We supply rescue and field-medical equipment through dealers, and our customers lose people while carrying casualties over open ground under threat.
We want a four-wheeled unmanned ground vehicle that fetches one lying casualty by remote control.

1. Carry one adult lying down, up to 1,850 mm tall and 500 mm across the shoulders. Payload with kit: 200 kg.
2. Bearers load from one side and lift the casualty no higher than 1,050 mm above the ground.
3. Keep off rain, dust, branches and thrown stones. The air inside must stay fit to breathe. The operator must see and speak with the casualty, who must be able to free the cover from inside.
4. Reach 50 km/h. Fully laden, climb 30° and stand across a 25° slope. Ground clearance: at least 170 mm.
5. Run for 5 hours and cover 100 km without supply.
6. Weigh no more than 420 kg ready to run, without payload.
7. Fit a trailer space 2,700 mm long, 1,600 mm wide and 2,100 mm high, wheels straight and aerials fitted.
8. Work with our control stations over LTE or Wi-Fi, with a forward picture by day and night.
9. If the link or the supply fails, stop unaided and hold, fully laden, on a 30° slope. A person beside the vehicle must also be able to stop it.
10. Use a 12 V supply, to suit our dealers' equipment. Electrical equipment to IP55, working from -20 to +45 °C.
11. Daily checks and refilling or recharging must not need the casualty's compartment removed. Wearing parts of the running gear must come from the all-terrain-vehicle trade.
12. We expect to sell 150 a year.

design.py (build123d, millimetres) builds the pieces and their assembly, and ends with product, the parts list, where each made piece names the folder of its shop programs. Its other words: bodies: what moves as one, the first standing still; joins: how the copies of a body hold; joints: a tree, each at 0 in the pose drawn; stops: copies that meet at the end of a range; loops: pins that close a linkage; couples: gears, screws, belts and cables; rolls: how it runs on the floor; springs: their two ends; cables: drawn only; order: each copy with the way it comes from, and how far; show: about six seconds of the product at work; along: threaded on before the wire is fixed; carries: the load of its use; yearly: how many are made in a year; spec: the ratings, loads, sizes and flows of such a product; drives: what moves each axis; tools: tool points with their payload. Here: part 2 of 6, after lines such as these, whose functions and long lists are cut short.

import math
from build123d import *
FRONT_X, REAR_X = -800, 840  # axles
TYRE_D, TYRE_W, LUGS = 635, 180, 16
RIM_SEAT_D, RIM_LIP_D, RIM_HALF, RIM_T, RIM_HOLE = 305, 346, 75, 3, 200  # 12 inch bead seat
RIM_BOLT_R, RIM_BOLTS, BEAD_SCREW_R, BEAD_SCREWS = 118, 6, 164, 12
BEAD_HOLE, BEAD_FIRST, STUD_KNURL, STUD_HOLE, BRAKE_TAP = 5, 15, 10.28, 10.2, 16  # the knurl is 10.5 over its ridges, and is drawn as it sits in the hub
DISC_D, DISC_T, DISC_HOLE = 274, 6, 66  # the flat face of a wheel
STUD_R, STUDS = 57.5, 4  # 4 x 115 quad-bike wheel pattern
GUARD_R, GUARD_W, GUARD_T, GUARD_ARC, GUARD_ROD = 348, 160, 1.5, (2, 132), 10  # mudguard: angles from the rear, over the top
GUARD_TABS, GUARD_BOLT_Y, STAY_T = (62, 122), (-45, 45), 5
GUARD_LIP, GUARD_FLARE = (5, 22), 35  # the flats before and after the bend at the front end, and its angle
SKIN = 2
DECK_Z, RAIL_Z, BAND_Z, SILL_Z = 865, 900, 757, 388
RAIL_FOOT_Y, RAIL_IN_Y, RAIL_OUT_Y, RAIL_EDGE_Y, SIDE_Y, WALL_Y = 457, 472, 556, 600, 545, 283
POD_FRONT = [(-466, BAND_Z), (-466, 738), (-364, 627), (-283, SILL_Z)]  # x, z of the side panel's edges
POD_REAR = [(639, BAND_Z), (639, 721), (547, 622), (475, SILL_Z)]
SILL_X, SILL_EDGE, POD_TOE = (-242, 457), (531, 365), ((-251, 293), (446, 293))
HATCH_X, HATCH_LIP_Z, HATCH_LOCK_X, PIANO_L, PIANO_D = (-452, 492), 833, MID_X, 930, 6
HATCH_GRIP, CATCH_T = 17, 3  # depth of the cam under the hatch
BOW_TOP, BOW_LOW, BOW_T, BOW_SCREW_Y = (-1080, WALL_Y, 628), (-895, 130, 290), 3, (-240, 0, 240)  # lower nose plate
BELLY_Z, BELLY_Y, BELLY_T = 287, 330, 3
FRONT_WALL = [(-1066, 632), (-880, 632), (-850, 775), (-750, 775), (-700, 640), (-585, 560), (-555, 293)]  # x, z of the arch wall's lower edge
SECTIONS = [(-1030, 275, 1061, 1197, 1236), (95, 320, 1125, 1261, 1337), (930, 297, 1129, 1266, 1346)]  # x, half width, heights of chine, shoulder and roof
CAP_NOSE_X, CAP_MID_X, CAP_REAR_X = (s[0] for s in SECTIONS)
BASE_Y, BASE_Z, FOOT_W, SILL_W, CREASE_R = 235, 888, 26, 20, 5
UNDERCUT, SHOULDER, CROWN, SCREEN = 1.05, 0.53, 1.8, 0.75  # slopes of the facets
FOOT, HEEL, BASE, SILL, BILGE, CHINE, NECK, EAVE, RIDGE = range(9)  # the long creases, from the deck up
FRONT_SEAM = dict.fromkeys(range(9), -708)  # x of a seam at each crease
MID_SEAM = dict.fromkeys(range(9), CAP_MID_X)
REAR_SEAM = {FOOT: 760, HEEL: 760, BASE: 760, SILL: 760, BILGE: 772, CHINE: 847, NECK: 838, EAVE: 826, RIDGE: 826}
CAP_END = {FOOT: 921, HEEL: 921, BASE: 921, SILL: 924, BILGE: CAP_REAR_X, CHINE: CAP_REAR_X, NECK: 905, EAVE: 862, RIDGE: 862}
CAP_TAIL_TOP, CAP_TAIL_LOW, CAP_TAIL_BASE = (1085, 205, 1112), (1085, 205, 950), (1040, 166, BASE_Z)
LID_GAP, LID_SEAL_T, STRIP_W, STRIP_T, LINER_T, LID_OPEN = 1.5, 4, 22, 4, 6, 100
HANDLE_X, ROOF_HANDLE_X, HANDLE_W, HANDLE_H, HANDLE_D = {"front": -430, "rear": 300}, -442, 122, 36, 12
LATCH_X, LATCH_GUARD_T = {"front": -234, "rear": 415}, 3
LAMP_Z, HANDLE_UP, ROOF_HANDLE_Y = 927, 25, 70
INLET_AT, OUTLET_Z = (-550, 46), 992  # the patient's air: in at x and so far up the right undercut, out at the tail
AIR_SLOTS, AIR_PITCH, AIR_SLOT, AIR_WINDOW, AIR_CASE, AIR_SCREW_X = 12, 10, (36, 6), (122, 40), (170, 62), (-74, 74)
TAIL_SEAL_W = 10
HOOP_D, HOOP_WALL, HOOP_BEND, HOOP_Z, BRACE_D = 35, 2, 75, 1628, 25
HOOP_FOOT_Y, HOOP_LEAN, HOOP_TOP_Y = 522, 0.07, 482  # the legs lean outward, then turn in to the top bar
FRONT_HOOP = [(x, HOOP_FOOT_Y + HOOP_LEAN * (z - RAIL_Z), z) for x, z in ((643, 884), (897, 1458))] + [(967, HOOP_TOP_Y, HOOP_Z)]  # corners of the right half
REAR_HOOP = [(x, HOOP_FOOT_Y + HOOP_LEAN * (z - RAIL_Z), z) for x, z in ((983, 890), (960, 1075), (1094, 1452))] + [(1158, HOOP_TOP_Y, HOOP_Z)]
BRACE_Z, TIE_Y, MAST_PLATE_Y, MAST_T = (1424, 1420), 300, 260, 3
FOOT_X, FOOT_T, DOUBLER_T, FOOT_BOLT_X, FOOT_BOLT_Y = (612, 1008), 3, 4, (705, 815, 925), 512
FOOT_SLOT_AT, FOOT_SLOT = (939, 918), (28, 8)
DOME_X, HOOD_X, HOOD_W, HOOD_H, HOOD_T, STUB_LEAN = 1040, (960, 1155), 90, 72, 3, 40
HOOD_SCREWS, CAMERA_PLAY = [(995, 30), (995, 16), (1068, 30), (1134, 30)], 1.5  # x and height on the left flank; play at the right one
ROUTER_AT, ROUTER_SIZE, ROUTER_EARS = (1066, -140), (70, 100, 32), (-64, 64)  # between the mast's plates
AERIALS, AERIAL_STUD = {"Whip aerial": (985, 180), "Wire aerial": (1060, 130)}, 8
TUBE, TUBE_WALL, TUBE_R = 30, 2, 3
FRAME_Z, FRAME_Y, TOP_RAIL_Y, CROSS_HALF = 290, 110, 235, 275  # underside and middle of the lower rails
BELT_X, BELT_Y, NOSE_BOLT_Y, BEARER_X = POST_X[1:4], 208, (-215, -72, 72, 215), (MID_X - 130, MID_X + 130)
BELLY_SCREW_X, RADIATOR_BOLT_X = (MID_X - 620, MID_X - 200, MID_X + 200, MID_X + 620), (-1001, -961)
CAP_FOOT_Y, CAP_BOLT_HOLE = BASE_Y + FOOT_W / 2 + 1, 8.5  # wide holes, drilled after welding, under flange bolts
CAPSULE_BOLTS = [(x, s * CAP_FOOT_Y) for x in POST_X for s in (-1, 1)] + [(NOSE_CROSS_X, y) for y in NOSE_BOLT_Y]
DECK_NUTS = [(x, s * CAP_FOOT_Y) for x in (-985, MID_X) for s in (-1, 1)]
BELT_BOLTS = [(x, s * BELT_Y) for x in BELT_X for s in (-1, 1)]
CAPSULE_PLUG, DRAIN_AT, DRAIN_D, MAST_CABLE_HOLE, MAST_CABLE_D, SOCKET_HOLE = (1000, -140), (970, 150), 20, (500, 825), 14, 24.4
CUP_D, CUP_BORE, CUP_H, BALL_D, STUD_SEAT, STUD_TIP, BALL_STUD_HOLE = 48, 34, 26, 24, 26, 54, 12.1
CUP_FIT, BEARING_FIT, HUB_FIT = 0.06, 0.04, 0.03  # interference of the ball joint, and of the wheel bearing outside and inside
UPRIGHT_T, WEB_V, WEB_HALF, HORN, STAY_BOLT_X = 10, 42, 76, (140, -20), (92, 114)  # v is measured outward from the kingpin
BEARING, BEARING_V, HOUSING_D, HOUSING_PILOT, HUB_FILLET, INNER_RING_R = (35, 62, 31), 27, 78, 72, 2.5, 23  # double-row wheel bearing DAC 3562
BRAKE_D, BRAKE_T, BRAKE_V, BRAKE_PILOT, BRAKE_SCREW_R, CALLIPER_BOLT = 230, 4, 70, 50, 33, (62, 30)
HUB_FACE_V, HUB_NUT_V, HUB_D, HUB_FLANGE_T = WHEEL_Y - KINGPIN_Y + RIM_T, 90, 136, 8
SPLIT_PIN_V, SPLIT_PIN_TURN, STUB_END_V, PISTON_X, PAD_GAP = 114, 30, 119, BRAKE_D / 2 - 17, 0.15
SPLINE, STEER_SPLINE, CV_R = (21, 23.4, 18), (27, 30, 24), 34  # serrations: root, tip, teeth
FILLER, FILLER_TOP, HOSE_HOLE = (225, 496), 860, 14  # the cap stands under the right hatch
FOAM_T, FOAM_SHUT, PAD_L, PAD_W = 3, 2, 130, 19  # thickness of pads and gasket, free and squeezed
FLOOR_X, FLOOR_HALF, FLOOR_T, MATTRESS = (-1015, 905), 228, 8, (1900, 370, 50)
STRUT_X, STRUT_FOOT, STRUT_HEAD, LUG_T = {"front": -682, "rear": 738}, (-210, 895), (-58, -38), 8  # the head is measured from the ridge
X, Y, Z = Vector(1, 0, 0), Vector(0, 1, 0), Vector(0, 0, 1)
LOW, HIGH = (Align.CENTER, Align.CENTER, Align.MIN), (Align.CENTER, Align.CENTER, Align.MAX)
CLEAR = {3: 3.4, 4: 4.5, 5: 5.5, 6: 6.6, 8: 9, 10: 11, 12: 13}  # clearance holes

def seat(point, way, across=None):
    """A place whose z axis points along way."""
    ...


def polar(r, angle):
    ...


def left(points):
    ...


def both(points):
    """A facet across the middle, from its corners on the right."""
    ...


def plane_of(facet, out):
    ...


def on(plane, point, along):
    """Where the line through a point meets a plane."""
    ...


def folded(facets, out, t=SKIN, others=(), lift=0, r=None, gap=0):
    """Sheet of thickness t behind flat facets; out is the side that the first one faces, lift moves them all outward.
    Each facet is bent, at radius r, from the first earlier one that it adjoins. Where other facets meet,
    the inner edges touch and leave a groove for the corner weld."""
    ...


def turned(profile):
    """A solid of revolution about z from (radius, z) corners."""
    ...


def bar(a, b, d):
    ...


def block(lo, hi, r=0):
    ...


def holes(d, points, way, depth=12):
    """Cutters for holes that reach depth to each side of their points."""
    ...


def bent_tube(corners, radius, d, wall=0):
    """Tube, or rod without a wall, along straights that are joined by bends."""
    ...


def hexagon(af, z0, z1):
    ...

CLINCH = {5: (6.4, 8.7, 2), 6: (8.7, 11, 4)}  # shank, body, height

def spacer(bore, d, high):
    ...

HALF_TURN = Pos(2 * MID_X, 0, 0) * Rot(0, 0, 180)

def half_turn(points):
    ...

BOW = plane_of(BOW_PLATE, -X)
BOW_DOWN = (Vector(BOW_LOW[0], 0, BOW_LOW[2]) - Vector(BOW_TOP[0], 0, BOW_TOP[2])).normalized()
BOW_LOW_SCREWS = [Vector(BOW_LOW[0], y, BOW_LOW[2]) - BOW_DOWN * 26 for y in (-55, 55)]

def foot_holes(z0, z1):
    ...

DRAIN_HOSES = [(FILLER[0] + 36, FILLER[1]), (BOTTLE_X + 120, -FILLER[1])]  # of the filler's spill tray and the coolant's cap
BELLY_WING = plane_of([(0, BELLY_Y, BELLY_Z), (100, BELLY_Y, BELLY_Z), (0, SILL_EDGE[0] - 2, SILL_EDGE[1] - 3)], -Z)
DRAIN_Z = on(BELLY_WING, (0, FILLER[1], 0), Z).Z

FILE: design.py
def make_belly_plate():
    heel = on(BOW.offset(-BOW_T), (0, 0, BELLY_Z), X)
    nose = [(heel.X, FRAME_Y - TUBE / 2 - 5, BELLY_Z), (heel.X + 12, FRAME_Y + TUBE / 2, BELLY_Z), (FRONT_X + 110, FRAME_Y + TUBE / 2, BELLY_Z), (FRONT_WALL[-1][0], WALL_Y, BELLY_Z)]
    waist = [(POD_TOE[0][0] - 4, WALL_Y, BELLY_Z), (POD_TOE[0][0] - 4, BELLY_Y, BELLY_Z), (POD_TOE[1][0] + 4, BELLY_Y, BELLY_Z), (POD_TOE[1][0] + 4, WALL_Y, BELLY_Z)]
    wing = [*waist[1:3], *((x, SILL_EDGE[0] - 2, SILL_EDGE[1] - 3) for x in (POD_REAR[-1][0] - 4, POD_FRONT[-1][0] + 6))]
    lip = both([nose[0], tuple(Vector(nose[0]) - BOW_DOWN * 44)])
    with BuildPart() as p:
        add(folded([both(nose + waist + left(half_turn(nose))[::-1]), wing, left(wing), lip, half_turn(lip)], -Z, BELLY_T))
        add(holes(CLEAR[6], [(x, s * FRAME_Y, BELLY_Z) for x in BELLY_SCREW_X for s in (-1, 1)], Z), mode=Mode.SUBTRACT)
        add([h for x, y in DRAIN_HOSES for h in holes(HOSE_HOLE, [(x, y, DRAIN_Z)], (0, math.copysign(BELLY_WING.z_dir.Y, y), BELLY_WING.z_dir.Z))], mode=Mode.SUBTRACT)
        add(holes(CLINCH[6][0], BOW_LOW_SCREWS, BOW.z_dir, 7), mode=Mode.SUBTRACT)
        add([h.moved(HALF_TURN) for h in holes(CLINCH[6][0], BOW_LOW_SCREWS, BOW.z_dir, 7)], mode=Mode.SUBTRACT)
    return p.part


def hinge_leaf(length, width, moving, t=3, knuckle=10, count=3):
    """One leaf of a weld-on hinge. The pin runs along x at the origin; the leaf lies toward +y with its back at z = -knuckle / 2."""
    pitch, play = length / count, 0.3 * moving
    with BuildPart() as p:
        add(block((-length / 2, knuckle / 2 + 0.5, -knuckle / 2), (length / 2, width, t - knuckle / 2)))
        for k in range(moving, count, 2):
            a, b = k * pitch - length / 2 + play, (k + 1) * pitch - length / 2 - play
            add([bar((a, 0, 0), (b, 0, 0), knuckle), block((a, 1, -knuckle / 2), (b, knuckle, t - knuckle / 2))])
        add(bar((-length / 2, 0, 0), (length / 2, 0, 0), 0.4 * knuckle + 0.1 * moving), mode=Mode.SUBTRACT if moving else Mode.ADD)
    return p.part


def make_piano_hinge_leaf():
    return hinge_leaf(PIANO_L, 12, False, 1, PIANO_D, 15)


def make_piano_hinge_flap():
    return hinge_leaf(PIANO_L, 12, True, 1, PIANO_D, 15)


def make_small_hinge_leaf():
    return hinge_leaf(42, 26, False)


def make_small_hinge_flap():
    return hinge_leaf(42, 26, True)


def make_lid_hinge_leaf():
    return hinge_leaf(110, 32, False)


def make_lid_hinge_flap():
    return hinge_leaf(110, 32, True)


def make_lock_barrel():
    with BuildPart() as p:
        Cylinder(11, 14, align=HIGH)
        Box(30, 20, 40, mode=Mode.INTERSECT)
        add(turned([(0, 0), (20, 0), (20, 2), (17, 5), (12, 5), (11, 2), (0, 2)]))
        Hole(7.1)
    return p.part


def make_lock_nut_ring():
    with BuildPart() as p:
        add(hexagon(26, -SKIN - 4, -SKIN))
        Hole(11)
    return p.part


def make_lock_plug():
    with BuildPart() as p:
        add(turned([(0, 4), (9, 4), (9, 2.1), (7, 2.1), (7, -14.1), (3, -14.1), (3, -22), (0, -22)]))
        add(block((-1.2, -5, -2), (1.2, 5, 5)), mode=Mode.SUBTRACT)
    return p.part


def lock_cam(grip):
    """The cam with its nut; it points to +x and bears at the depth grip."""
    with BuildPart() as p:
        add(turned([(0, -14.1), (9, -14.1), (9, -17), (5.5, -17), (5.5, -21), (0, -21)]))
        add(block((0, -7, -17), (19, 7, -14.1)))
        add(block((16.5, -7, min(-17, -grip - 2.5)), (19, 7, max(-14.1, -grip))))
        add(block((16.5, -7, -grip - 2.5), (28, 7, -grip)))
        Hole(3)
    return p.part


def make_door_lock_cam():
    return lock_cam(2 * SKIN)


def make_hatch_lock_cam():
    return lock_cam(HATCH_GRIP)


def crease(k, x, side=1):
    """The point at x on one of the capsule's long creases."""
    a, b = SECTIONS[:2] if x <= CAP_MID_X else SECTIONS[1:]
    w, chine, neck, roof = (u + (v - u) * (x - a[0]) / (b[0] - a[0]) for u, v in zip(a[1:], b[1:]))
    neck_y = w - SHOULDER * (neck - chine)
    y, z = [(BASE_Y + FOOT_W, DECK_Z + SKIN), (BASE_Y, DECK_Z + SKIN), (BASE_Y, BASE_Z), (BASE_Y + SILL_W, BASE_Z + UNDERCUT * SILL_W),
            (w, BASE_Z + UNDERCUT * (w - BASE_Y)), (w, chine), (neck_y, neck), (neck_y - CROWN * (roof - neck), roof), (0, roof)][k]
    return Vector(x, side * y, z)


def screen_x(k):
    """Where a crease meets the capsule's nose, which slopes back above the chine."""
    x = CAP_NOSE_X
    for _ in range(8 * (k > CHINE)):
        x = CAP_NOSE_X + SCREEN * (crease(k, x).Z - SECTIONS[0][2])
    return x


CAP_START = {k: screen_x(k) for k in range(9)}


def shifted(seam, dx):
    return {k: x + dx for k, x in seam.items()}


def strakes(creases, start, end, side):
    """The long facets between neighbouring creases, from one seam to another."""
    return [[crease(a, start[a], side), crease(a, end[a], side), crease(b, end[b], side), crease(b, start[b], side)] for a, b in zip(creases, creases[1:])]


def trimmed(facet, a, b, by):
    """The facet with its side from corner a to corner b moved inward."""
    facet = list(facet)
    for k in (a, b):
        facet[k] = facet[k] + (facet[3 - k] - facet[k]).normalized() * by
    return facet


def facing(k, x, side):
    """The plane of the facet above crease k near x."""
    middle = {j: x for j in range(9)}
    return plane_of(strakes([k, k + 1], shifted(middle, -5), shifted(middle, 5), side)[0], crease(k, x, side) + crease(k + 1, x, side) - Vector(2 * x, 0, 2 * 1080))


FULL, LID_CREASES = [FOOT, HEEL, BASE, BILGE, CHINE, NECK, EAVE, RIDGE], [SILL, BILGE, CHINE, NECK, EAVE, RIDGE]
LID_SPAN = {"front": (FRONT_SEAM, MID_SEAM), "rear": (MID_SEAM, REAR_SEAM)}
start_at, end_at = (lambda k: tuple(crease(k, CAP_START[k]))), (lambda k: tuple(crease(k, CAP_END[k])))
CAP_TAIL_HEEL = (*CAP_TAIL_BASE[:2], DECK_Z + SKIN)
CAPSULE = {
    "nose": [both([start_at(k) for k in (HEEL, BASE, BILGE, CHINE)]), both([start_at(k) for k in (CHINE, NECK, EAVE)]), both([start_at(HEEL), (CAP_NOSE_X - FOOT_W, BASE_Y, DECK_Z + SKIN)])],
    "tail": [both([CAP_TAIL_TOP, CAP_TAIL_LOW]), both([CAP_TAIL_TOP, end_at(EAVE)]), both([CAP_TAIL_LOW, CAP_TAIL_BASE]), both([CAP_TAIL_BASE, CAP_TAIL_HEEL])],
    "quarter": [[end_at(CHINE), CAP_TAIL_TOP, CAP_TAIL_LOW, end_at(BILGE)], [end_at(CHINE), CAP_TAIL_TOP, end_at(NECK)], [end_at(BILGE), CAP_TAIL_LOW, CAP_TAIL_BASE, end_at(BASE)],
                [end_at(BASE), CAP_TAIL_BASE, CAP_TAIL_HEEL, end_at(HEEL)], [end_at(NECK), CAP_TAIL_TOP, end_at(EAVE)]],
    "front shell": strakes(FULL, CAP_START, MID_SEAM, 1), "rear shell": strakes(FULL, MID_SEAM, CAP_END, 1),
    "front cap": strakes(FULL, CAP_START, FRONT_SEAM, -1), "rear cap": strakes(FULL, REAR_SEAM, CAP_END, -1),
    "sill": strakes([FOOT, HEEL, BASE, SILL], FRONT_SEAM, REAR_SEAM, -1),
}


def capsule_panel(name, out=Z):
    around = [f for n, facets in CAPSULE.items() if n != name for f in facets] + [left(f) for f in CAPSULE["quarter"]]
    return folded(CAPSULE[name], out, others=around, r=SKIN if name == "quarter" else CREASE_R)


def foot_bolt_holes():
    return holes(CAP_BOLT_HOLE, [(x, y, DECK_Z) for x, y in CAPSULE_BOLTS + DECK_NUTS], Z, 3)


INLET_UP = (crease(BILGE, INLET_AT[0]) - crease(BASE, INLET_AT[0])).normalized()
AIR_SEATS = {"Front shell": seat(crease(BASE, INLET_AT[0]) + INLET_UP * INLET_AT[1], X.cross(INLET_UP), X), "Tail": seat((CAP_TAIL_TOP[0], 0, OUTLET_Z), -X, Y)}  # z points inward


def air_cutters(panel, window=False):
    """Slots in the skin or a window in its liner, and the holes for the screws of the unit behind them"""
    with BuildSketch() as s:
        if window:
            RectangleRounded(*AIR_WINDOW, 4)
        else:
            with GridLocations(AIR_PITCH, 0, AIR_SLOTS, 1):
                SlotOverall(*AIR_SLOT, rotation=90)
        with Locations(*[(x, 0) for x in AIR_SCREW_X]):
            Circle((8 if window else CLEAR[5]) / 2)
    return [Solid.extrude(face, Z * 10).moved(AIR_SEATS[panel] * Pos(0, 0, -1)) for face in s.sketch.faces()]


def make_capsule_nose():
    with BuildPart() as p:
        add(capsule_panel("nose", -X))
        add(foot_bolt_holes(), mode=Mode.SUBTRACT)
        add(holes(12.2, [(CAP_NOSE_X, 0, LAMP_Z)], X), mode=Mode.SUBTRACT)
    return p.part


def make_capsule_tail():
    with BuildPart() as p:
        add(capsule_panel("tail", X))
        add(air_cutters("Tail"), mode=Mode.SUBTRACT)
    return p.part


def make_capsule_quarter_right():
    with BuildPart() as p:
        add(capsule_panel("quarter", Y))
    return p.part


def footed_panel(name):
    with BuildPart() as p:
        add(capsule_panel(name))
        add(foot_bolt_holes(), mode=Mode.SUBTRACT)
    return p.part


def make_front_shell():
    with BuildPart() as p:
        add(footed_panel("front shell"))
        add(air_cutters("Front shell"), mode=Mode.SUBTRACT)
    return p.part


def make_rear_shell():
    return footed_panel("rear shell")


def make_front_cap_side():
    return footed_panel("front cap")


def make_rear_cap_side():
    return footed_panel("rear cap")


def make_capsule_sill():
    with BuildPart() as p:
        add(footed_panel("sill"))
        add([h for which in LID_SPAN for h in latch_holes(which, [CATCH_STUD], CLEAR[6])], mode=Mode.SUBTRACT)
    return p.part


def lid_skin(which):
    start, end = LID_SPAN[which]
    facets = strakes(LID_CREASES, shifted(start, LID_GAP), shifted(end, -LID_GAP), -1)
    facets[0], facets[-1] = trimmed(facets[0], 0, 1, LID_GAP), trimmed(facets[-1], 2, 3, LID_GAP)
    with BuildPart() as p:
        add(folded(facets, -Y, r=CREASE_R))
        add(latch_holes(which, LATCH_HOLES, RIVET_HOLE), mode=Mode.SUBTRACT)
    return p.part


def make_front_lid():
    return lid_skin("front")


def make_rear_lid():
    return lid_skin("rear")


def seam_strip(seam, side, width=STRIP_W):
    """A strip that lies on the skin over a seam."""
    facets = strakes(LID_CREASES, shifted(seam, -width / 2), shifted(seam, width / 2), side)
    facets[0], facets[-1] = trimmed(facets[0], 0, 1, 4), trimmed(facets[-1], 2, 3, 36)
    with BuildPart() as p:
        add(folded(facets, Y * side, STRIP_T, lift=STRIP_T))
    return p.part


def make_front_seam_strip():
    return seam_strip(FRONT_SEAM, -1)


def make_rear_seam_strip():
    return seam_strip(REAR_SEAM, -1)


def make_shell_strip():
    return seam_strip(shifted(MID_SEAM, STRIP_W / 2 + 3), 1)


def make_ridge_strip():
    """It covers the weld along the front of the roof, and turns down over the nose."""
    brow, half = crease(RIDGE, CAP_START[RIDGE]), Y * (STRIP_W / 2)
    line = [crease(RIDGE, FRONT_SEAM[RIDGE] - 6), brow, brow - Vector(SCREEN, 0, 1).normalized() * 36]
    with BuildPart() as p:
        add(folded([[a - half, a + half, b + half, b - half] for a, b in zip(line, line[1:])], Z, STRIP_T, lift=STRIP_T + 0.05))
    return p.part


HANDLE = [(-HANDLE_W / 2, 0, 0), (-HANDLE_W / 2, 0, HANDLE_H), (HANDLE_W / 2, 0, HANDLE_H), (HANDLE_W / 2, 0, 0)]
HANDLE_BEND = 20


def make_handle():
    with BuildPart() as p:
        add(bent_tube(HANDLE, HANDLE_BEND, HANDLE_D))
    return p.part


def latch_seat(which):
    """The latch's place on the lid's undercut; x runs down to the sill."""
    x = LATCH_X[which]
    face, edge = facing(SILL, x, -1), crease(SILL, x, -1)
    down = X.cross(face.z_dir).normalized()
    down = down if down.Z < 0 else -down
    return seat(edge - down * (LATCH_REACH - 2), face.z_dir, down)


LATCH_REACH, RIVET_HOLE, LATCH_PIN, LATCH_HOLES, CATCH_STUD, CATCH_STUD_L = 19.5, 3.1, (-32, 0, 7), [(-4, 0), (-20, 0)], (31.5, 0), 11


def latch_holes(which, spots, d):
    return [bar((x, y, -5), (x, y, 5), d).moved(latch_seat(which)) for x, y in spots]


def make_latch_guard():
    """A plate round the latch that stiffens the lid's edge."""
    with BuildPart() as p:
        with BuildSketch():
            Polygon((12, 13), (12, 42), (-50, 66), (-50, -66), (12, -42), (12, -13), (-43, -13), (-43, 13), align=None)
        extrude(amount=LATCH_GUARD_T)
    return p.part


def make_latch_base():
    x, _, z = LATCH_PIN
    with BuildPart() as p:
        add(block((x - 9, -5.35, 0), (2, 5.35, 1)))
        for y in (-5.35, 4.35):  # the ears
            add([block((x - 4, y, 0), (x + 4, y + 1, z)), bar((x, y, z), (x, y + 1, z), 8)])
        add(bar((x, -7.2, z), (x, 7.2, z), 3))
        add(holes(RIVET_HOLE, [(*at, 0) for at in LATCH_HOLES], Z, 2), mode=Mode.SUBTRACT)
    return p.part


def make_latch_lever():
    """The lever with its bail, which lies over the catch."""
    (x, _, z), end = LATCH_PIN, LATCH_REACH + 1.25
    with BuildPart() as p:
        with BuildSketch(Plane.XZ):
            with Locations((x, z)):
                Circle(5.5)
            Polygon((x, z - 5.5), (-4, z - 5.5), (4, z), (8, z + 5.5), (x, z + 5.5), align=None)
        extrude(amount=6.5, both=True)
        add(bent_tube([(-12, -8.75, 5), (end, -8.75, 5), (end, 8.75, 5), (-12, 8.75, 5)], 3.25, 2.5))
        add(bar((-10, -8.75, 5), (-10, 8.75, 5), 2.4))
        add([block((x - 9, -5.5, 0), (10, 5.5, z + 4.5)), block((x - 9, -5.5, 0), (x, 5.5, 14)), *holes(3.1, [LATCH_PIN], Y)], mode=Mode.SUBTRACT)
    return p.part


def make_latch_catch():
    """A wing nut holds its stud inside the capsule, so that the patient can free the lid"""
    x = LATCH_REACH
    with BuildPart() as p:
        add([block((x - 1.5, -10, 0), (x + 18.5, 10, 1.5)), block((x - 1.5, -5, 0), (x, 5, 8)), bar((*CATCH_STUD, 0), (*CATCH_STUD, -CATCH_STUD_L), 6)])
    return p.part


def make_rivet(d, grip):
    rim, head = 0.875 * d, 0.6 * d
    with BuildPart() as p:
        add(turned([(0, head), (0.6 * rim, 0.78 * head), (rim, 0), (d / 2, 0), (d / 2, -grip), (rim, -grip), (0.6 * rim, -grip - 0.78 * head), (0, -grip - head)]))
    return p.part


def lip_seal(length):
    """The lids press the bead on its lip by a fifth"""
    with BuildPart() as p:
        with BuildSketch(Plane.YZ.shift_origin((0, 0, -SKIN))):
            Polygon((-6.5, 0), (-6.5, -3), (14, -3), (14, 0), (12, 0.7), (8, 0.7), (6, 0), align=None)
        extrude(amount=length)
    return p.part


RIDGE_SEALS = {which: (crease(RIDGE, end[RIDGE] - 0.5), crease(RIDGE, start[RIDGE] + 0.5)) for which, (start, end) in LID_SPAN.items()}
RIDGE_SEAL_L, SILL_SEAL_L = {which: round((b - a).length) - 1 for which, (a, b) in RIDGE_SEALS.items()}, STRUT_X["rear"] - STRUT_X["front"] - 30


def make_sill_seal():
    return lip_seal(SILL_SEAL_L)


def make_front_ridge_seal():
    return lip_seal(RIDGE_SEAL_L["front"])


def make_rear_ridge_seal():
    return lip_seal(RIDGE_SEAL_L["rear"])


def make_lid_edge_seal():
    """It sticks to the front lid's rear edge, and the rear lid presses it by a quarter"""
    edges = [(crease(k, CAP_MID_X - LID_GAP, -1), crease(k, CAP_MID_X, -1)) for k in LID_CREASES]
    edges = [(a, a + (b - a) * LID_SEAL_T / LID_GAP) for a, b in edges]
    facets = [[*a, *b[::-1]] for a, b in zip(edges, edges[1:])]
    facets[0], facets[-1] = trimmed(facets[0], 0, 1, 15), trimmed(facets[-1], 2, 3, 15)
    with BuildPart() as p:
        add(folded(facets, -Y, CREASE_R, r=SKIN))
    return p.part


def make_tail_seal():
    """It sticks to the deck; the edges of the capsule's tail and quarters, which have no foot, press it by a third"""
    heel = [(x, y) for x, y, _ in both([crease(HEEL, CAP_MID_X), end_at(HEEL), CAP_TAIL_HEEL])][::-1]
    with BuildPart() as p:
        with BuildSketch(Plane.XY.offset(DECK_Z)):
            Polygon(*heel, align=None)
            offset(amount=(TAIL_SEAL_W - SKIN) / 2, kind=Kind.INTERSECTION)
            offset(amount=-TAIL_SEAL_W, kind=Kind.INTERSECTION, mode=Mode.SUBTRACT)
        extrude(amount=FOAM_T)
        split(bisect_by=Plane.YZ.offset(CAP_END[HEEL]))
    return p.part


def air_unit(high):
    """A case behind the slots, with louvres toward the patient"""
    with BuildPart() as p:
        with BuildSketch():
            RectangleRounded(*AIR_CASE, 8)
        extrude(amount=high)
        Box(*AIR_WINDOW, high - 3, align=LOW, mode=Mode.SUBTRACT)
        with GridLocations(0, 12, 1, 3):
            Box(AIR_WINDOW[0] - 6, 8, high, align=LOW, mode=Mode.SUBTRACT)
        add(holes(5, [(x, 0, 0) for x in AIR_SCREW_X], Z, 11), mode=Mode.SUBTRACT)
    return p.part


def make_air_blower():
    """It keeps the capsule a little over the pressure outside, with filtered air from far ahead of the exhaust."""
    return air_unit(45)


def make_air_outlet():
    """Its flap lets air out only."""
    return air_unit(16)


def quarter_facets(side):
    """The rear quarter above its undercut, short of the seams all round."""
    rays = [(Vector(end_at(k)), Vector(CAP_TAIL_LOW if k == BILGE else CAP_TAIL_TOP)) for k in (BILGE, CHINE, NECK, EAVE)]
    edges = [[Vector(c.X, side * c.Y, c.Z) for c in (a + (b - a) * 0.06, a + (b - a) * 0.85)] for a, b in rays]
    facets = [[*a, *b[::-1]] for a, b in zip(edges, edges[1:])]
    return [trimmed(facets[0], 0, 1, 10), facets[1], trimmed(facets[2], 2, 3, 8)]


QUARTER_LINERS = {"Quarter liner left": -1, "Quarter liner right": 1}


def liner_studs(name):
    """Seats of a liner's studs; z points into the capsule."""
    if name in ("Nose liner", "Tail liner"):
        x, z, way = (CAP_NOSE_X + SKIN, 1010, X) if name == "Nose liner" else (CAP_TAIL_TOP[0] - SKIN, 1080, -X)
        return [seat((x, y, z), way) for y in (-140, 140)]
    if name in QUARTER_LINERS:
        face = plane_of(quarter_facets(QUARTER_LINERS[name])[0], X)
        return [seat(face.origin - face.z_dir * SKIN + Z * z, -face.z_dir) for z in (-45, 45)]
    start, end, side = LINERS[name][1:]
    first, last = ((seam[CHINE] + seam[NECK]) / 2 for seam in (start, end))
    count, margin = 3 if last - first > 400 else 2, min(60, (last - first) / 4)
    spots = [first + margin + (last - first - 2 * margin) * k / (count - 1) for k in range(count)]
    faces = [facing(CHINE, x, side) for x in spots]
    return [seat((crease(CHINE, x, side) + crease(NECK, x, side)) / 2 - f.z_dir * SKIN, -f.z_dir) for x, f in zip(spots, faces)]


LINERS = {  # creases, seams and side
    "Front shell liner": ([BASE, BILGE, CHINE, NECK, EAVE, RIDGE], shifted(CAP_START, 18), shifted(MID_SEAM, -3), 1),
    "Rear shell liner": ([BASE, BILGE, CHINE, NECK, EAVE, RIDGE], shifted(MID_SEAM, 3), shifted(CAP_END, -8), 1),
    "Cap liner": ([BASE, BILGE, CHINE, NECK, EAVE, RIDGE], shifted(CAP_START, 18), shifted(FRONT_SEAM, -8), -1),
    "Rear cap liner": ([BASE, BILGE, CHINE, NECK, EAVE, RIDGE], shifted(REAR_SEAM, 4), shifted(CAP_END, -8), -1),
    "Front lid liner": ([BILGE, CHINE, NECK, EAVE, RIDGE], dict.fromkeys(range(9), STRUT_X["front"] + LUG_T + 6), shifted(MID_SEAM, -8), -1),
    "Rear lid liner": ([BILGE, CHINE, NECK, EAVE, RIDGE], shifted(MID_SEAM, 8), dict.fromkeys(range(9), STRUT_X["rear"] - 6), -1),
    "Lid end liner": ([BILGE, CHINE, NECK, EAVE, RIDGE], dict.fromkeys(range(9), STRUT_X["rear"] + LUG_T + 6), shifted(REAR_SEAM, -6), -1),
}


def liner(name, facets, out):
    with BuildPart() as p:
        add(folded(facets, out, LINER_T, lift=-SKIN))
        add([bar((0, 0, -1), (0, 0, 8), 8).moved(at) for at in liner_studs(name)], mode=Mode.SUBTRACT)
        if name == "Nose liner":
            add(holes(34, [(CAP_NOSE_X, 0, LAMP_Z)], X), mode=Mode.SUBTRACT)
        if name == "Tail liner":
            add(holes(8, [(CAP_TAIL_TOP[0], y, INTERCOM_Z) for y in INTERCOM_EARS], X), mode=Mode.SUBTRACT)
        if (panel := name.removesuffix(" liner")) in AIR_SEATS:
            add(air_cutters(panel, True), mode=Mode.SUBTRACT)
    return p.part


def side_liner(name):
    facets = strakes(*LINERS[name])
    facets[0], facets[-1] = trimmed(facets[0], 0, 1, 12), trimmed(facets[-1], 2, 3, 16 if "lid" in name.lower() else 8)
    return liner(name, facets, Y * LINERS[name][3])


def make_front_shell_liner():
    return side_liner("Front shell liner")


def make_rear_shell_liner():
    return side_liner("Rear shell liner")


def make_cap_liner():
    return side_liner("Cap liner")


def make_front_lid_liner():
    return side_liner("Front lid liner")


def make_rear_lid_liner():
    return side_liner("Rear lid liner")


def make_lid_end_liner():
    return side_liner("Lid end liner")


def make_rear_cap_liner():
    return side_liner("Rear cap liner")


def make_quarter_liner_left():
    return liner("Quarter liner left", quarter_facets(-1), X)


def make_quarter_liner_right():
    return liner("Quarter liner right", quarter_facets(1), X)


def make_nose_liner():
    chine, half = SECTIONS[0][2], BASE_Y - 10
    screen = lambda y, z: (CAP_NOSE_X + SCREEN * (z - chine), y, z)
    return liner("Nose liner", [both([(CAP_NOSE_X, half, BASE_Z), screen(half, chine)]), both([screen(half, chine), screen(185, 1190), screen(115, 1228)])], -X)


INTERCOM_Z, INTERCOM_EARS = 1050, (-42, 42)


def make_tail_liner():
    x, y, z = CAP_TAIL_TOP
    top = Vector(CAP_TAIL_TOP) + (Vector(end_at(EAVE)) - Vector(CAP_TAIL_TOP)) * 0.88
    return liner("Tail liner", [both([(x, y - 20, CAP_TAIL_LOW[2] + 8), (x, y - 20, z)]), both([(x, y - 20, z), tuple(top - Y * 20)])], X)


def make_weld_stud():
    with BuildPart() as p:
        add(turned([(0, 0), (3.25, 0), (3.25, 1), (2.5, 1), (2.5, 12), (0, 12)]))
    return p.part


def make_liner_nut():
    with BuildPart() as p:
        add(hexagon(8, 1.5, 6))
        add(turned([(0, 0), (7, 0), (7, 1.5), (3.8, 1.5), (3.8, 8), (2, 10), (0, 10)]))
        Cylinder(2.5, 8, align=LOW, mode=Mode.SUBTRACT)
    return p.part


def make_sill_lug():
    """Carries the gas strut's lower ball"""
    y, z = STRUT_FOOT
    knee = (SKIN - BASE_Y + 0.1, BASE_Z + 1)
    with BuildPart() as p:
        with BuildSketch(Plane.YZ):
            Polygon((knee[0], DECK_Z + 12), (y + 12, DECK_Z + 12), (y + 12, z + 12), (knee[0] - 12, z + 12), (knee[0] - 12, knee[1] + 12 * UNDERCUT), knee, align=None)
            with Locations(STRUT_FOOT):
                Circle(4, mode=Mode.SUBTRACT)
        extrude(amount=LUG_T)
    return p.part


def make_lid_lug():
    """Carries the gas strut's upper ball; its origin is the ridge"""
    y, z = STRUT_HEAD
    with BuildPart() as p:
        with BuildSketch(Plane.YZ):
            Polygon((y - 20, -SKIN - 0.1), (y - 12, z - 12), (y + 12, z - 12), (y + 34, -SKIN - 0.1), align=None)
            with Locations(STRUT_HEAD):
                Circle(4, mode=Mode.SUBTRACT)
        extrude(amount=LUG_T)
    return p.part


def make_strut_ball():
    with BuildPart() as p:
        add(turned([(0, -8), (4, -8), (4, 0), (2.8, 0), (2.8, 13), (0, 13)]))
        add(hexagon(12, 0, 3))
        with Locations((0, 0, STRUT_BALL)):
            Sphere(5)
    return p.part


STRUT_BALL, STRUT_STROKE = 13, 150


def ridge_seat(x):
    """The lid's hinge line at x: x runs along the pin, z is square to the roof."""
    along = (crease(RIDGE, x + 1) - crease(RIDGE, x - 1)).normalized()
    return seat(crease(RIDGE, x) + along.cross(Y) * 5, along.cross(Y), along)


def strut_ends(which):
    """Both balls with the lid shut, and their distance with it open."""
    x = STRUT_X[which] + LUG_T + STRUT_BALL
    foot, head, hinge = Vector(x, *STRUT_FOOT), Vector(x, STRUT_HEAD[0], crease(RIDGE, STRUT_X[which]).Z + STRUT_HEAD[1]), ridge_seat(STRUT_X[which])
    return foot, head, ((hinge * Rot(-LID_OPEN, 0, 0) * hinge.inverse() * Pos(head)).position - foot).length


def strut_socket(way):
    """A ball socket at the origin that opens toward -x, with its neck along z."""
    with BuildPart() as p:
        add([bar((-2.5, 0, 0), (8, 0, 0), 16), bar((2.7, 0, 0), (2.7, 0, 18 * way), 9)])
        Sphere(5.05, mode=Mode.SUBTRACT)
    return p.part


def strut_tube(which):
    """The tube hangs from the lid; the piston meets the guide in its end when the lid is open."""
    end = STRUT_STROKE + 50
    with BuildPart() as p:
        add(strut_socket(1))
        add(turned([(0, 16), (9, 16), (9, end), (4.05, end), (4.05, end - 15), (7.5, end - 15), (7.5, 22), (0, 22)]))
    return p.part


def strut_rod(which):
    piston = strut_ends(which)[2] - STRUT_STROKE - 35
    with BuildPart() as p:
        add(strut_socket(-1))
        add(turned([(0, -16), (4, -16), (4, -piston), (7.4, -piston), (7.4, -piston - 8), (0, -piston - 8)]))
    return p.part


def sleeve_ends(which):
    """Where the foam sleeve on a strut begins and ends, measured from the upper ball with the lid shut."""
    foot, head, _ = strut_ends(which)
    return 32, (foot - head).length - 50


def strut_sleeve(which):
    """It shields the patient from the strut: tied to the tube, it reaches down over the rod."""
    a, b = sleeve_ends(which)
    with BuildPart() as p:
        add(turned([(9, a), (24, a), (24, b), (9, b)]))
    return p.part


def make_front_strut_sleeve():
    return strut_sleeve("front")


def make_rear_strut_sleeve():
    return strut_sleeve("rear")


def make_front_strut_tube():
    return strut_tube("front")


def make_rear_strut_tube():
    return strut_tube("rear")


def make_front_strut_rod():
    return strut_rod("front")


def make_rear_strut_rod():
    return strut_rod("rear")


def make_capsule_floor():
    with BuildPart() as p:
        with BuildSketch(Plane.XY.offset(DECK_Z)):
            with Locations((sum(FLOOR_X) / 2, 0)):
                RectangleRounded(FLOOR_X[1] - FLOOR_X[0], 2 * FLOOR_HALF, 20)
            with Locations(*BELT_BOLTS):
                Circle(9, mode=Mode.SUBTRACT)  # room round the spacers for the plastic to grow in the sun
        extrude(amount=FLOOR_T)
    return p.part


def make_floor_spacer():
    """The belts' bolts clamp through this, and not through the plastic"""
    return spacer(8.4, 14, FLOOR_T)


def make_mattress():
    with BuildPart() as p:
        Box(*MATTRESS, align=LOW)
        fillet(p.edges().filter_by(Axis.X).group_by(Axis.Z)[-1], 18)
    return p.part


def make_patient_belt():
    """Webbing over the mattress, with a buckle and two anchor plates"""
    half, high = MATTRESS[1] / 2, MATTRESS[2]
    with BuildPart() as p:
        with BuildSketch(Plane.YZ):
            RectangleRounded(2 * half + 4, 2 * high + 4, 20)
            RectangleRounded(2 * half, 2 * high, 18, mode=Mode.SUBTRACT)
            Rectangle(500, 200, align=(Align.CENTER, Align.MAX), mode=Mode.SUBTRACT)
        extrude(amount=25, both=True)
        add([block((-25, y, 0), (25, y + 38, 3)) for y in (half, -half - 38)])
        add(block((-31, -110, high + 1), (31, -40, high + 15), 4))
        add(holes(CLEAR[8], [(0, s * BELT_Y, 0) for s in (-1, 1)], Z), mode=Mode.SUBTRACT)
    return p.part


def make_intercom():
    """Infrared camera, microphone, loudspeaker and carbon monoxide sensor over the patient's head"""
    with BuildPart() as p:
        add([block((-32, -26, 0), (32, 26, 34), 5), block((-50, -12, 0), (50, 12, 1.5)), bar((0, 0, 30), (0, 0, 42), 20)])
        add(holes(CLEAR[5], [(x, 0, 0) for x in INTERCOM_EARS], Z), mode=Mode.SUBTRACT)
    return p.part


def make_nose_lamp():
    with BuildPart() as p:
        add(turned([(0, -12), (6, -12), (6, 0), (14, 0), (14, 5), (10, 7), (10, 18), (21, 26), (27, 40), (27, 66), (29, 67), (29, 76), (24, 76), (24, 72), (0, 72)]))
    return p.part


def make_lamp_lens():
    with BuildPart() as p:
        add(turned([(0, 72), (24, 72), (24, 75), (14, 77), (0, 77.5)]))
    return p.part


def make_stop_button():
    with BuildPart() as p:
        add(turned([(0, -45), (10, -45), (10, -13), (11, -13), (11, 0), (14.75, 0), (14.75, 11), (9, 11), (9, 16), (20, 16), (20, 22), (14, 28), (0, 30)]))
    return p.part


def make_low_camera():
    """Infrared camera that looks out of a panel, whose face is z = 0"""
    with BuildPart() as p:
        add(turned([(0, -40), (10, -40), (10, -13), (11, -13), (11, 0), (16, 0), (16, 4), (13, 7), (10, 7), (5, 4), (0, 4)]))
    return p.part


def make_stop_button_nut():
    with BuildPart() as p:
        add(turned([(11, -SKIN), (14.5, -SKIN), (14.5, -SKIN - 6), (11, -SKIN - 6)]))
    return p.part

# ================================================================ hoop and sensors
def hoop_tube(corners):
    with BuildPart() as p:
        add(bent_tube(both(corners), HOOP_BEND, HOOP_D, HOOP_WALL))
    return p.part


def make_front_hoop():
    return hoop_tube(FRONT_HOOP)


MAST_CABLE_AT = (REAR_HOOP[-1][0] - HOOP_D / 2, -MAST_PLATE_Y - MAST_CABLE_D, HOOP_Z)


def make_rear_hoop():
    with BuildPart() as p:
        add(hoop_tube(REAR_HOOP))
        add(holes(MAST_CABLE_D, [MAST_CABLE_AT], X, 8), mode=Mode.SUBTRACT)  # the mast's cable goes down this leg
    return p.part


def coped_tube(d, wall, length, copes):
    """A tube along y from the origin. Each cope (point, axis, diameter) shapes an end to another tube."""
    with BuildPart() as p:
        with BuildSketch(Plane.ZX):
            Circle(d / 2)
            Circle(d / 2 - wall, mode=Mode.SUBTRACT)
        extrude(amount=length)
        for point, way, across in copes:
            add(holes(across, [point], way, 2 * d), mode=Mode.SUBTRACT)
    return p.part


BRACE_LEGS = [(Vector(c[-3]), Vector(c[-2]) - Vector(c[-3])) for c in (FRONT_HOOP, REAR_HOOP)]
BRACE_ENDS = [on(Plane.XY.offset(z), *leg) for z, leg in zip(BRACE_Z, BRACE_LEGS)]
BRACE_WAY, BRACE_SIDE = (BRACE_ENDS[1] - BRACE_ENDS[0]).normalized(), Vector(0, 1, -HOOP_LEAN).normalized()
BRACE_PLANE = Plane(BRACE_ENDS[0] + BRACE_WAY * 5, x_dir=BRACE_WAY.cross(BRACE_SIDE), z_dir=BRACE_SIDE)
BRACE_L = (BRACE_ENDS[1] - BRACE_ENDS[0]).length - 10
BRACE_COPES = [(BRACE_PLANE.to_local_coords(end), BRACE_PLANE.to_local_coords(BRACE_PLANE.origin + leg[1]).normalized(), HOOP_D) for end, leg in zip(BRACE_ENDS, BRACE_LEGS)]
TIE_L = REAR_HOOP[-1][0] - FRONT_HOOP[-1][0] - 22
TIE_COPES = [(Vector(0, y, 0), Z, HOOP_D) for y in (-11, TIE_L + 11)]


def make_hoop_brace():
    return coped_tube(BRACE_D, HOOP_WALL, BRACE_L, BRACE_COPES)


def make_hoop_tie():
    return coped_tube(BRACE_D, HOOP_WALL, TIE_L, TIE_COPES)


MAST_TOP, MAST_UNDER = HOOP_Z + HOOP_D / 2 + MAST_T, HOOP_Z - HOOP_D / 2 - MAST_T
MAST_X = (FRONT_HOOP[-1][0] - 8, REAR_HOOP[-1][0] + 8)


def mast_plate(z, drilled):
    with BuildPart() as p:
        with BuildSketch(Plane.XY.offset(z)):
            with Locations((sum(MAST_X) / 2, 0)):
                RectangleRounded(MAST_X[1] - MAST_X[0], 2 * MAST_PLATE_Y, 6)
            for x, y, d in drilled:
                with Locations((x, y)):
                    Circle(d / 2, mode=Mode.SUBTRACT)
        extrude(amount=MAST_T)
    return p.part


HOOD_CABLE_X, HOOD_CABLE_HOLE, STUB_CABLE_AT, STUB_CABLE_HOLE = 1095, 18, (1085, -56), 10


def make_mast_top_plate():
    return mast_plate(MAST_TOP - MAST_T, [(*at, CLINCH[6][0]) for at in AERIALS.values()] + [(HOOD_CABLE_X, 0, HOOD_CABLE_HOLE), (*STUB_CABLE_AT, STUB_CABLE_HOLE)])


def make_mast_under_plate():
    x, y = ROUTER_AT
    with BuildPart() as p:
        add(mast_plate(MAST_UNDER, [(DOME_X, 0, 12)] + [(x, y + ear, CLINCH[6][0]) for ear in ROUTER_EARS]))
        with BuildSketch(Plane.XY.offset(MAST_UNDER)):  # the router's window
            with Locations(ROUTER_AT):
                RectangleRounded(ROUTER_SIZE[0] + 4, ROUTER_SIZE[1] + 4, 4)
        extrude(amount=MAST_T, mode=Mode.SUBTRACT)
    return p.part


def make_router():
    """It stands on its flange beside the aerials, so that their leads stay short"""
    with BuildPart() as p:
        with BuildSketch():
            RectangleRounded(*ROUTER_SIZE[:2], 6)
        extrude(amount=ROUTER_SIZE[2])
        with BuildSketch():
            RectangleRounded(ROUTER_SIZE[0] + 16, 2 * ROUTER_EARS[1] + 20, 8)
            with Locations(*[(0, y) for y in ROUTER_EARS]):
                Circle(CLEAR[6] / 2, mode=Mode.SUBTRACT)
        extrude(amount=-MAST_T)
    return p.part


STUB_WAY = Vector(polar(1, STUB_LEAN)[1], 0, polar(1, STUB_LEAN)[0])
STUB_DOWN = Y.cross(STUB_WAY)
STUB_AT = Vector(HOOD_X[1], 0, MAST_TOP + HOOD_H) + STUB_DOWN * 24


def make_camera_hood():
    """A roof with a peak over the day camera; its tail carries the stub aerial."""
    (x0, x1), half, top = HOOD_X, HOOD_W / 2, MAST_TOP + HOOD_H
    edge = [[(x0 - 18, half - 20, top), (x1, half - 20, top)], [(x0 - 12, half, top - 20), (x1, half, top - 20)], [(x0 + 6, half, MAST_TOP), (x1, half, MAST_TOP)]]
    flanks = [[*a, *b[::-1]] for a, b in zip(edge, edge[1:])]
    tab = both([(x1, half - 26, top), tuple(Vector(x1, half - 26, top) + STUB_DOWN * 44)])
    with BuildPart() as p:
        add(folded([both(edge[0]), *flanks, *map(left, flanks), tab], Z, HOOD_T))
        add(holes(CLEAR[5], [(x, -half, MAST_TOP + z) for x, z in HOOD_SCREWS], Y), mode=Mode.SUBTRACT)
        add(holes(12, [STUB_AT], STUB_WAY, 5), mode=Mode.SUBTRACT)
    return p.part


CAMERA_HALF = HOOD_W / 2 - HOOD_T - CAMERA_PLAY / 2


def make_day_camera():
    half, x0 = CAMERA_HALF, HOOD_X[0] + 4
    with BuildPart() as p:
        with BuildSketch(Plane.YZ.offset(x0)):
            Polygon((-half, 8), (-half + 6, 0), (half - 6, 0), (half, 8), (half, 47), (half - 19, 66), (19 - half, 66), (-half, 47), align=None)
        extrude(amount=HOOD_X[1] - x0 - 14)
        add(bar((x0 - 10, 0, 40), (x0, 0, 40), 42))
        add([bar((x0 - 10, 0, 40), (x0 - 6, 0, 40), 32), block((HOOD_CABLE_X - 14, -14, 0), (HOOD_X[1], 14, 30))], mode=Mode.SUBTRACT)
        add([block((x0, y - 1.5, 3), (x0 + 3, y + 1.5, 15)) for y in range(-30, 31, 10)], mode=Mode.SUBTRACT)
        add(holes(5, [(x, -half, z) for x, z in HOOD_SCREWS], Y), mode=Mode.SUBTRACT)
    return p.part


DOME_EYE = (0, 0, -64)


def make_dome_camera():
    """Turret camera: it hangs on a hollow stud and looks forward."""
    with BuildPart() as p:
        add(turned([(0, 8), (6, 8), (6, 0), (58, 0), (57, -14), (50, -62), (0, -62)]))
        with Locations(DOME_EYE):
            Sphere(47, rotation=(0, 0, 0))
        core = turned([(0, 0), (56.5, 0), (55.5, -14), (48.5, -60.5), (0, -60.5)]) + Solid.make_sphere(45.5).moved(Pos(DOME_EYE))
        add(block((-90, -90, -0.6), (90, 90, 0.6)).moved(Pos(DOME_EYE) * Rot(0, 32, 0)) - core, mode=Mode.SUBTRACT)  # the seam between the cowl and the eye
        add(bar((-39, 0, -66), (-70, 0, -66), 70), mode=Mode.SUBTRACT)
        add(bar((0, 0, -20), (0, 0, 9), 7), mode=Mode.SUBTRACT)
    return p.part


def make_dome_window():
    with BuildPart() as p:
        add(bar((-39, 0, -66), (-43, 0, -66), 62))
    return p.part


def make_whip_aerial():
    with BuildPart() as p:
        add(turned([(0, -AERIAL_STUD), (3, -AERIAL_STUD), (3, 0), (6.5, 0), (6.5, 40), (5, 44), (4.5, 90), (2.5, 168), (0, 170)]))
    return p.part


def make_wire_aerial():
    with BuildPart() as p:
        add(turned([(0, -AERIAL_STUD), (3, -AERIAL_STUD), (3, 0), (6, 0), (6, 12), (3.5, 16), (3.5, 70), (1.5, 74), (1.5, 178), (0, 178)]))
    return p.part


def make_stub_aerial():
    with BuildPart() as p:
        add(turned([(0, -11), (6, -11), (6, 0), (13, 0), (13, 112), (15.5, 116), (15.5, 134), (11, 139), (0, 139)]))
    return p.part


def make_hoop_foot_right():
    x0, x1, z = *FOOT_X, RAIL_Z
    skirt = Vector(0, RAIL_EDGE_Y - RAIL_OUT_Y, DECK_Z - RAIL_Z).normalized() * 24
    top = [(x0, RAIL_IN_Y + 4, z), (x1, RAIL_IN_Y + 4, z), (x1, RAIL_OUT_Y, z), (x0, RAIL_OUT_Y, z)]
    with BuildPart() as p:
        add(folded([top, [top[3], top[2], Vector(top[2]) + skirt - X * 10, Vector(top[3]) + skirt + X * 10],
                    [top[0], top[1], (x1, RAIL_IN_Y + 4, z + 26), (x0, RAIL_IN_Y + 4, z + 26)]], Z, FOOT_T, lift=FOOT_T))
        add(foot_holes(z, z + FOOT_T), mode=Mode.SUBTRACT)
        with BuildSketch(Plane.XZ.offset(-RAIL_IN_Y)):
            with Locations(FOOT_SLOT_AT):
                SlotOverall(*FOOT_SLOT)
        extrude(amount=-12, mode=Mode.SUBTRACT)
    return p.part


# ================================================================ wheels: the axle is z, and +z is outward
def ring(r, count, z=0, first=0):
    return [(*polar(r, first + 360 * k / count), z) for k in range(count)]


def make_tyre():
    """Foam-filled carcass with two rows of slanted bars that run down onto the shoulders."""
    bead, top, half, lip = RIM_SEAT_D / 2, TYRE_D / 2, TYRE_W / 2, RIM_HALF - RIM_T
    side = [(bead + 6, 57), (bead, 57), (bead, lip - 7), (bead + 7, lip), (RIM_LIP_D / 2 + 1, lip), (184, half - 10), (202, half - 5), (228, half - 3),
            (237, half - 3.6), (238, half - 2), (242, half - 2), (243, half - 4), (top - 62, half - 5), (top - 49, half - 9), (top - 39, half - 16), (top - 30, 59), (top - 25, 39), (top - 22, 14)]
    with BuildPart() as p:
        add(turned(side + [(r, -z) for r, z in side[::-1]]))
        lug = Solid.extrude(Face(Wire.make_polygon([(top - 90, y, z) for y, z in ((-74, -4), (-50, -4), (15, 62), (15, 68), (-15, 68), (-15, 62))])), X * 100)
        lug &= turned([(top - 29, -5), (top, -5), (top, 70), (top - 44, 70), (top - 37, 50)])
        shoulder = [(top - 1.5, 64), (top - 4, half - 7), (top - 16, half - 1), (top - 68, half - 1), (top - 68, 78), (top - 44, 64)]
        lug += Solid.extrude(Face(Wire.make_polygon([(r, -16, z) for r, z in shoulder])), Y * 32)
        lug -= block((top - 52, -4, half - 5), (top - 22, 4, half + 1))
        for k in range(LUGS):
            add([lug.rotate(Axis.Z, 360 / LUGS * k), lug.mirror(Plane.XY).rotate(Axis.Z, 360 / LUGS * (k + 0.5))], clean=False)
        add(holes(3.6, ring(BEAD_SCREW_R, BEAD_SCREWS, lip, BEAD_FIRST), Z, 13), mode=Mode.SUBTRACT, clean=False)
    return p.part


RIM_DISH = [(RIM_HOLE / 2, RIM_T), (143, RIM_T), (145, 42), (RIM_SEAT_D / 2 - RIM_T, 54), (RIM_SEAT_D / 2 - RIM_T, RIM_HALF), (RIM_LIP_D / 2, RIM_HALF)]
RIM_RADIUS = (6, 9, 9, 9)  # on the mandrel, from the web to the lip


def make_rim_half():
    """A spun dish from the web over the bead seat to the lip; two of them back to back make a split rim."""
    with BuildPart() as p:
        with BuildSketch(Plane.XZ):
            with BuildLine():
                FilletPolyline(*RIM_DISH, radius=RIM_RADIUS)
                offset(amount=RIM_T, side=Side.RIGHT)
            make_face()
        revolve(axis=Axis.Z)
        add(holes(CLEAR[8], ring(RIM_BOLT_R, RIM_BOLTS), Z, 4), mode=Mode.SUBTRACT)
        add(holes(BEAD_HOLE, ring(BEAD_SCREW_R, BEAD_SCREWS, RIM_HALF, BEAD_FIRST), Z, 4), mode=Mode.SUBTRACT)
    return p.part


def make_wheel_disc():
    with BuildPart() as p:
        with BuildSketch():
            Circle(DISC_D / 2)
            Circle(DISC_HOLE / 2, mode=Mode.SUBTRACT)
            with PolarLocations(STUD_R, STUDS):
                Circle(CLEAR[10] / 2, mode=Mode.SUBTRACT)
            with PolarLocations(RIM_BOLT_R, RIM_BOLTS):
                Circle(CLEAR[8] / 2, mode=Mode.SUBTRACT)
        extrude(amount=DISC_T)
    return p.part


def serration(size):
    root, tip, teeth = size
    return [polar((tip if k % 2 else root) / 2, 180 * k / teeth) for k in range(2 * teeth)]


def spline(size, z0, z1, play=0):
    return Solid.extrude(Face(Wire.make_polygon([(x, y, z0) for x, y in serration((size[0] - play, size[1] - play, size[2]))])), Z * (z1 - z0))


BEARING_END, HUB_SEAT, BEARING_SEAT, CUP_SEAT = BEARING_V + BEARING[2], BEARING[0] + HUB_FIT, BEARING[1] - BEARING_FIT, CUP_BORE - CUP_FIT
HUB_BACK = [(BEARING[0] / 2 - 0.8, BEARING_V + 0.5), (HUB_SEAT / 2, BEARING_V + 2), (HUB_SEAT / 2, BEARING_END), (INNER_RING_R - 0.5, BEARING_END), (INNER_RING_R - 0.5, BRAKE_V - 1), (BRAKE_PILOT / 2 - 0.2, BRAKE_V - 1),
            (BRAKE_PILOT / 2 - 0.2, BRAKE_V + BRAKE_T), (42, BRAKE_V + BRAKE_T), (42, HUB_FACE_V - HUB_FLANGE_T), (HUB_D / 2, HUB_FACE_V - HUB_FLANGE_T), (HUB_D / 2, HUB_FACE_V)]
HUB_FRONT = [(DISC_HOLE / 2 - 0.2, HUB_FACE_V), (DISC_HOLE / 2 - 0.2, HUB_FACE_V + 3), (DISC_HOLE / 2 - 1.2, HUB_FACE_V + 4)]
HUB_RECESS = 25


def make_hub():  # z is measured from the kingpin
    with BuildPart() as p:
        add(turned([(0, HUB_BACK[0][1]), *HUB_BACK, *HUB_FRONT, (HUB_RECESS, HUB_FRONT[-1][1]), (HUB_RECESS, HUB_NUT_V), (0, HUB_NUT_V)]))
        fillet(p.edges().filter_by(GeomType.CIRCLE).filter_by_position(Axis.Z, BEARING_END - 0.1, BEARING_END + 0.1).sort_by(SortBy.RADIUS)[0], HUB_FILLET)
        add(spline(SPLINE, 0, HUB_FACE_V), mode=Mode.SUBTRACT)
        add(holes(STUD_HOLE, ring(STUD_R, STUDS, HUB_FACE_V), Z, HUB_FLANGE_T), mode=Mode.SUBTRACT)
        add(holes(8, ring(BRAKE_SCREW_R, 4, BRAKE_V + BRAKE_T, 45), Z, BRAKE_TAP), mode=Mode.SUBTRACT)
        add([turned([(0, 0), (3.4, 0), (3.4, BRAKE_TAP + 3), (0, BRAKE_TAP + 5)]).moved(Pos(at)) for at in ring(BRAKE_SCREW_R, 4, BRAKE_V + BRAKE_T, 45)], mode=Mode.SUBTRACT)
    return p.part


def make_wheel_stud():
    with BuildPart() as p:
        add(turned([(0, -4), (8, -4), (8, 0), (STUD_KNURL / 2, 0), (STUD_KNURL / 2, HUB_FLANGE_T), (5, HUB_FLANGE_T), (5, 34), (0, 34)]))
    return p.part


def make_wheel_nut():
    with BuildPart() as p:
        add(turned([(0, 0), (17, 0), (17, 2.5), (9, 4), (0, 4)]))
        add(hexagon(17, 3, 17))
        Hole(5)
    return p.part


def make_hub_nut():
    with BuildPart() as p:
        Cylinder(20, 4, align=LOW)
        add(hexagon(30, 4, 26))
        with Locations((0, 0, 20)):
            with PolarLocations(0, 3, start_angle=SPLIT_PIN_TURN, angular_range=180):
                Box(40, 4.5, 6, align=LOW, mode=Mode.SUBTRACT)
        Hole(10)
    return p.part


def make_split_pin():
    """Along x through the stub and a slot of the hub nut."""
    with BuildPart() as p:
        with Locations((18.5, 0)):
            Cylinder(3.7, 3.4)
            Hole(1.8)
        add(bar((16, 0, 0), (-21, 0, 0), 3.7))
        with BuildSketch(Plane.XZ):
            Polygon((-10.2, 0), (-10.2, 2.6), (-19, 1), (-19, 0), align=None)
        extrude(amount=0.5, both=True)
    return p.part


def make_brake_disc():
    with BuildPart() as p:
        with BuildSketch():
            Circle(BRAKE_D / 2)
            Circle(BRAKE_PILOT / 2, mode=Mode.SUBTRACT)
            with PolarLocations(BRAKE_SCREW_R, 4, start_angle=45):
                Circle(CLEAR[8] / 2, mode=Mode.SUBTRACT)
            with PolarLocations(57, 8):
                Circle(12, mode=Mode.SUBTRACT)
        extrude(amount=BRAKE_T)
    return p.part


def make_calliper():
    """Floating calliper with its pads; it stands on the upright's web, at +x."""
    with BuildPart() as p:
        add([block((CALLIPER_BOLT[0] - 11, -42, WEB_V), (90, 42, WEB_V + 18), 3), block((72, -31, WEB_V + 1), (BRAKE_D / 2 + 17, 31, 88), 6), bar((PISTON_X, 0, WEB_V - 10), (PISTON_X, 0, WEB_V + 5), 42)])
        add(bar((0, 0, BRAKE_V - PAD_GAP), (0, 0, BRAKE_V + BRAKE_T + PAD_GAP), BRAKE_D + 6), mode=Mode.SUBTRACT)
        add(holes(8, [(CALLIPER_BOLT[0], s * CALLIPER_BOLT[1], WEB_V) for s in (-1, 1)], Z, 20), mode=Mode.SUBTRACT)
    return p.part


HOUSING_ENDS = (BEARING_V - 3, BEARING_END + 5.5)
HOUSING_OUT = [(HOUSING_PILOT / 2 - 1, HOUSING_ENDS[0]), (HOUSING_PILOT / 2, HOUSING_ENDS[0] + 1), (HOUSING_PILOT / 2, WEB_V), (HOUSING_D / 2, WEB_V), (HOUSING_D / 2, HOUSING_ENDS[1])]
HOUSING_LIP, CIRCLIP_GROOVE = 56, (65, 2.15)  # groove for a circlip DIN 472 62 x 2


def make_bearing_housing():
    r, (groove, wide) = BEARING_SEAT / 2, CIRCLIP_GROOVE
    with BuildPart() as p:
        add(turned([*HOUSING_OUT, (r + 0.8, HOUSING_ENDS[1]), (r, HOUSING_ENDS[1] - 0.8), (r, BEARING_END + wide), (groove / 2, BEARING_END + wide), (groove / 2, BEARING_END), (r, BEARING_END),
                    (r, BEARING_V), (HOUSING_LIP / 2, BEARING_V), (HOUSING_LIP / 2, HOUSING_ENDS[0])]))
    return p.part


def make_bearing_outer_ring():
    with BuildPart() as p:
        add(turned([(INNER_RING_R + 0.05, 0), (BEARING[1] / 2, 0), (BEARING[1] / 2, BEARING[2]), (INNER_RING_R + 0.05, BEARING[2])]))
    return p.part


def make_bearing_inner_ring():
    r, wide, edge = BEARING[0] / 2, BEARING[2], HUB_FILLET + 0.1
    with BuildPart() as p:
        add(turned([(r, 0), (INNER_RING_R, 0), (INNER_RING_R, wide), (r + edge, wide), (r, wide - edge)]))
    return p.part


def make_circlip():
    with BuildPart() as p:
        with BuildSketch():
            Circle(CIRCLIP_GROOVE[0] / 2)
            with Locations((0, -1)):
                Circle(BEARING[1] / 2 - 3, mode=Mode.SUBTRACT)
            Rectangle(8, 40, align=(Align.CENTER, Align.MAX), mode=Mode.SUBTRACT)
        extrude(amount=2)
    return p.part


GUARD_TAB_R = GUARD_R - GUARD_T - 0.3


def guard_point(r, angle, y=0):
    """In the wheel's plane: the axle is y, and angles count from the rear over the top."""
    x, z = polar(r, angle)
    return Vector(x, y, z)


def guard_holes():
    return [h for a in GUARD_TABS for h in holes(CLEAR[6], [guard_point(GUARD_R, a, y) for y in GUARD_BOLT_Y], guard_point(1, a), 8)]


def make_mudguard():
    a0, a1 = GUARD_ARC
    knee = guard_point(GUARD_R, a1) + guard_point(GUARD_LIP[0], a1 + 90)
    line, half = [guard_point(GUARD_R, a1), knee, knee + guard_point(GUARD_LIP[1], a1 + 90 - GUARD_FLARE)], Y * (GUARD_W / 2)
    with BuildPart() as p:
        with BuildSketch(Plane.XY.rotated((0, -a0, 0))):
            with Locations((GUARD_R - GUARD_T / 2, 0)):
                Rectangle(GUARD_T, GUARD_W)
        revolve(axis=Axis((0, 0, 0), -Y), revolution_arc=a1 - a0)
        add(folded([[a - half, a + half, b + half, b - half] for a, b in zip(line, line[1:])], guard_point(1, a1), GUARD_T))
        add(guard_holes(), mode=Mode.SUBTRACT)
    return p.part
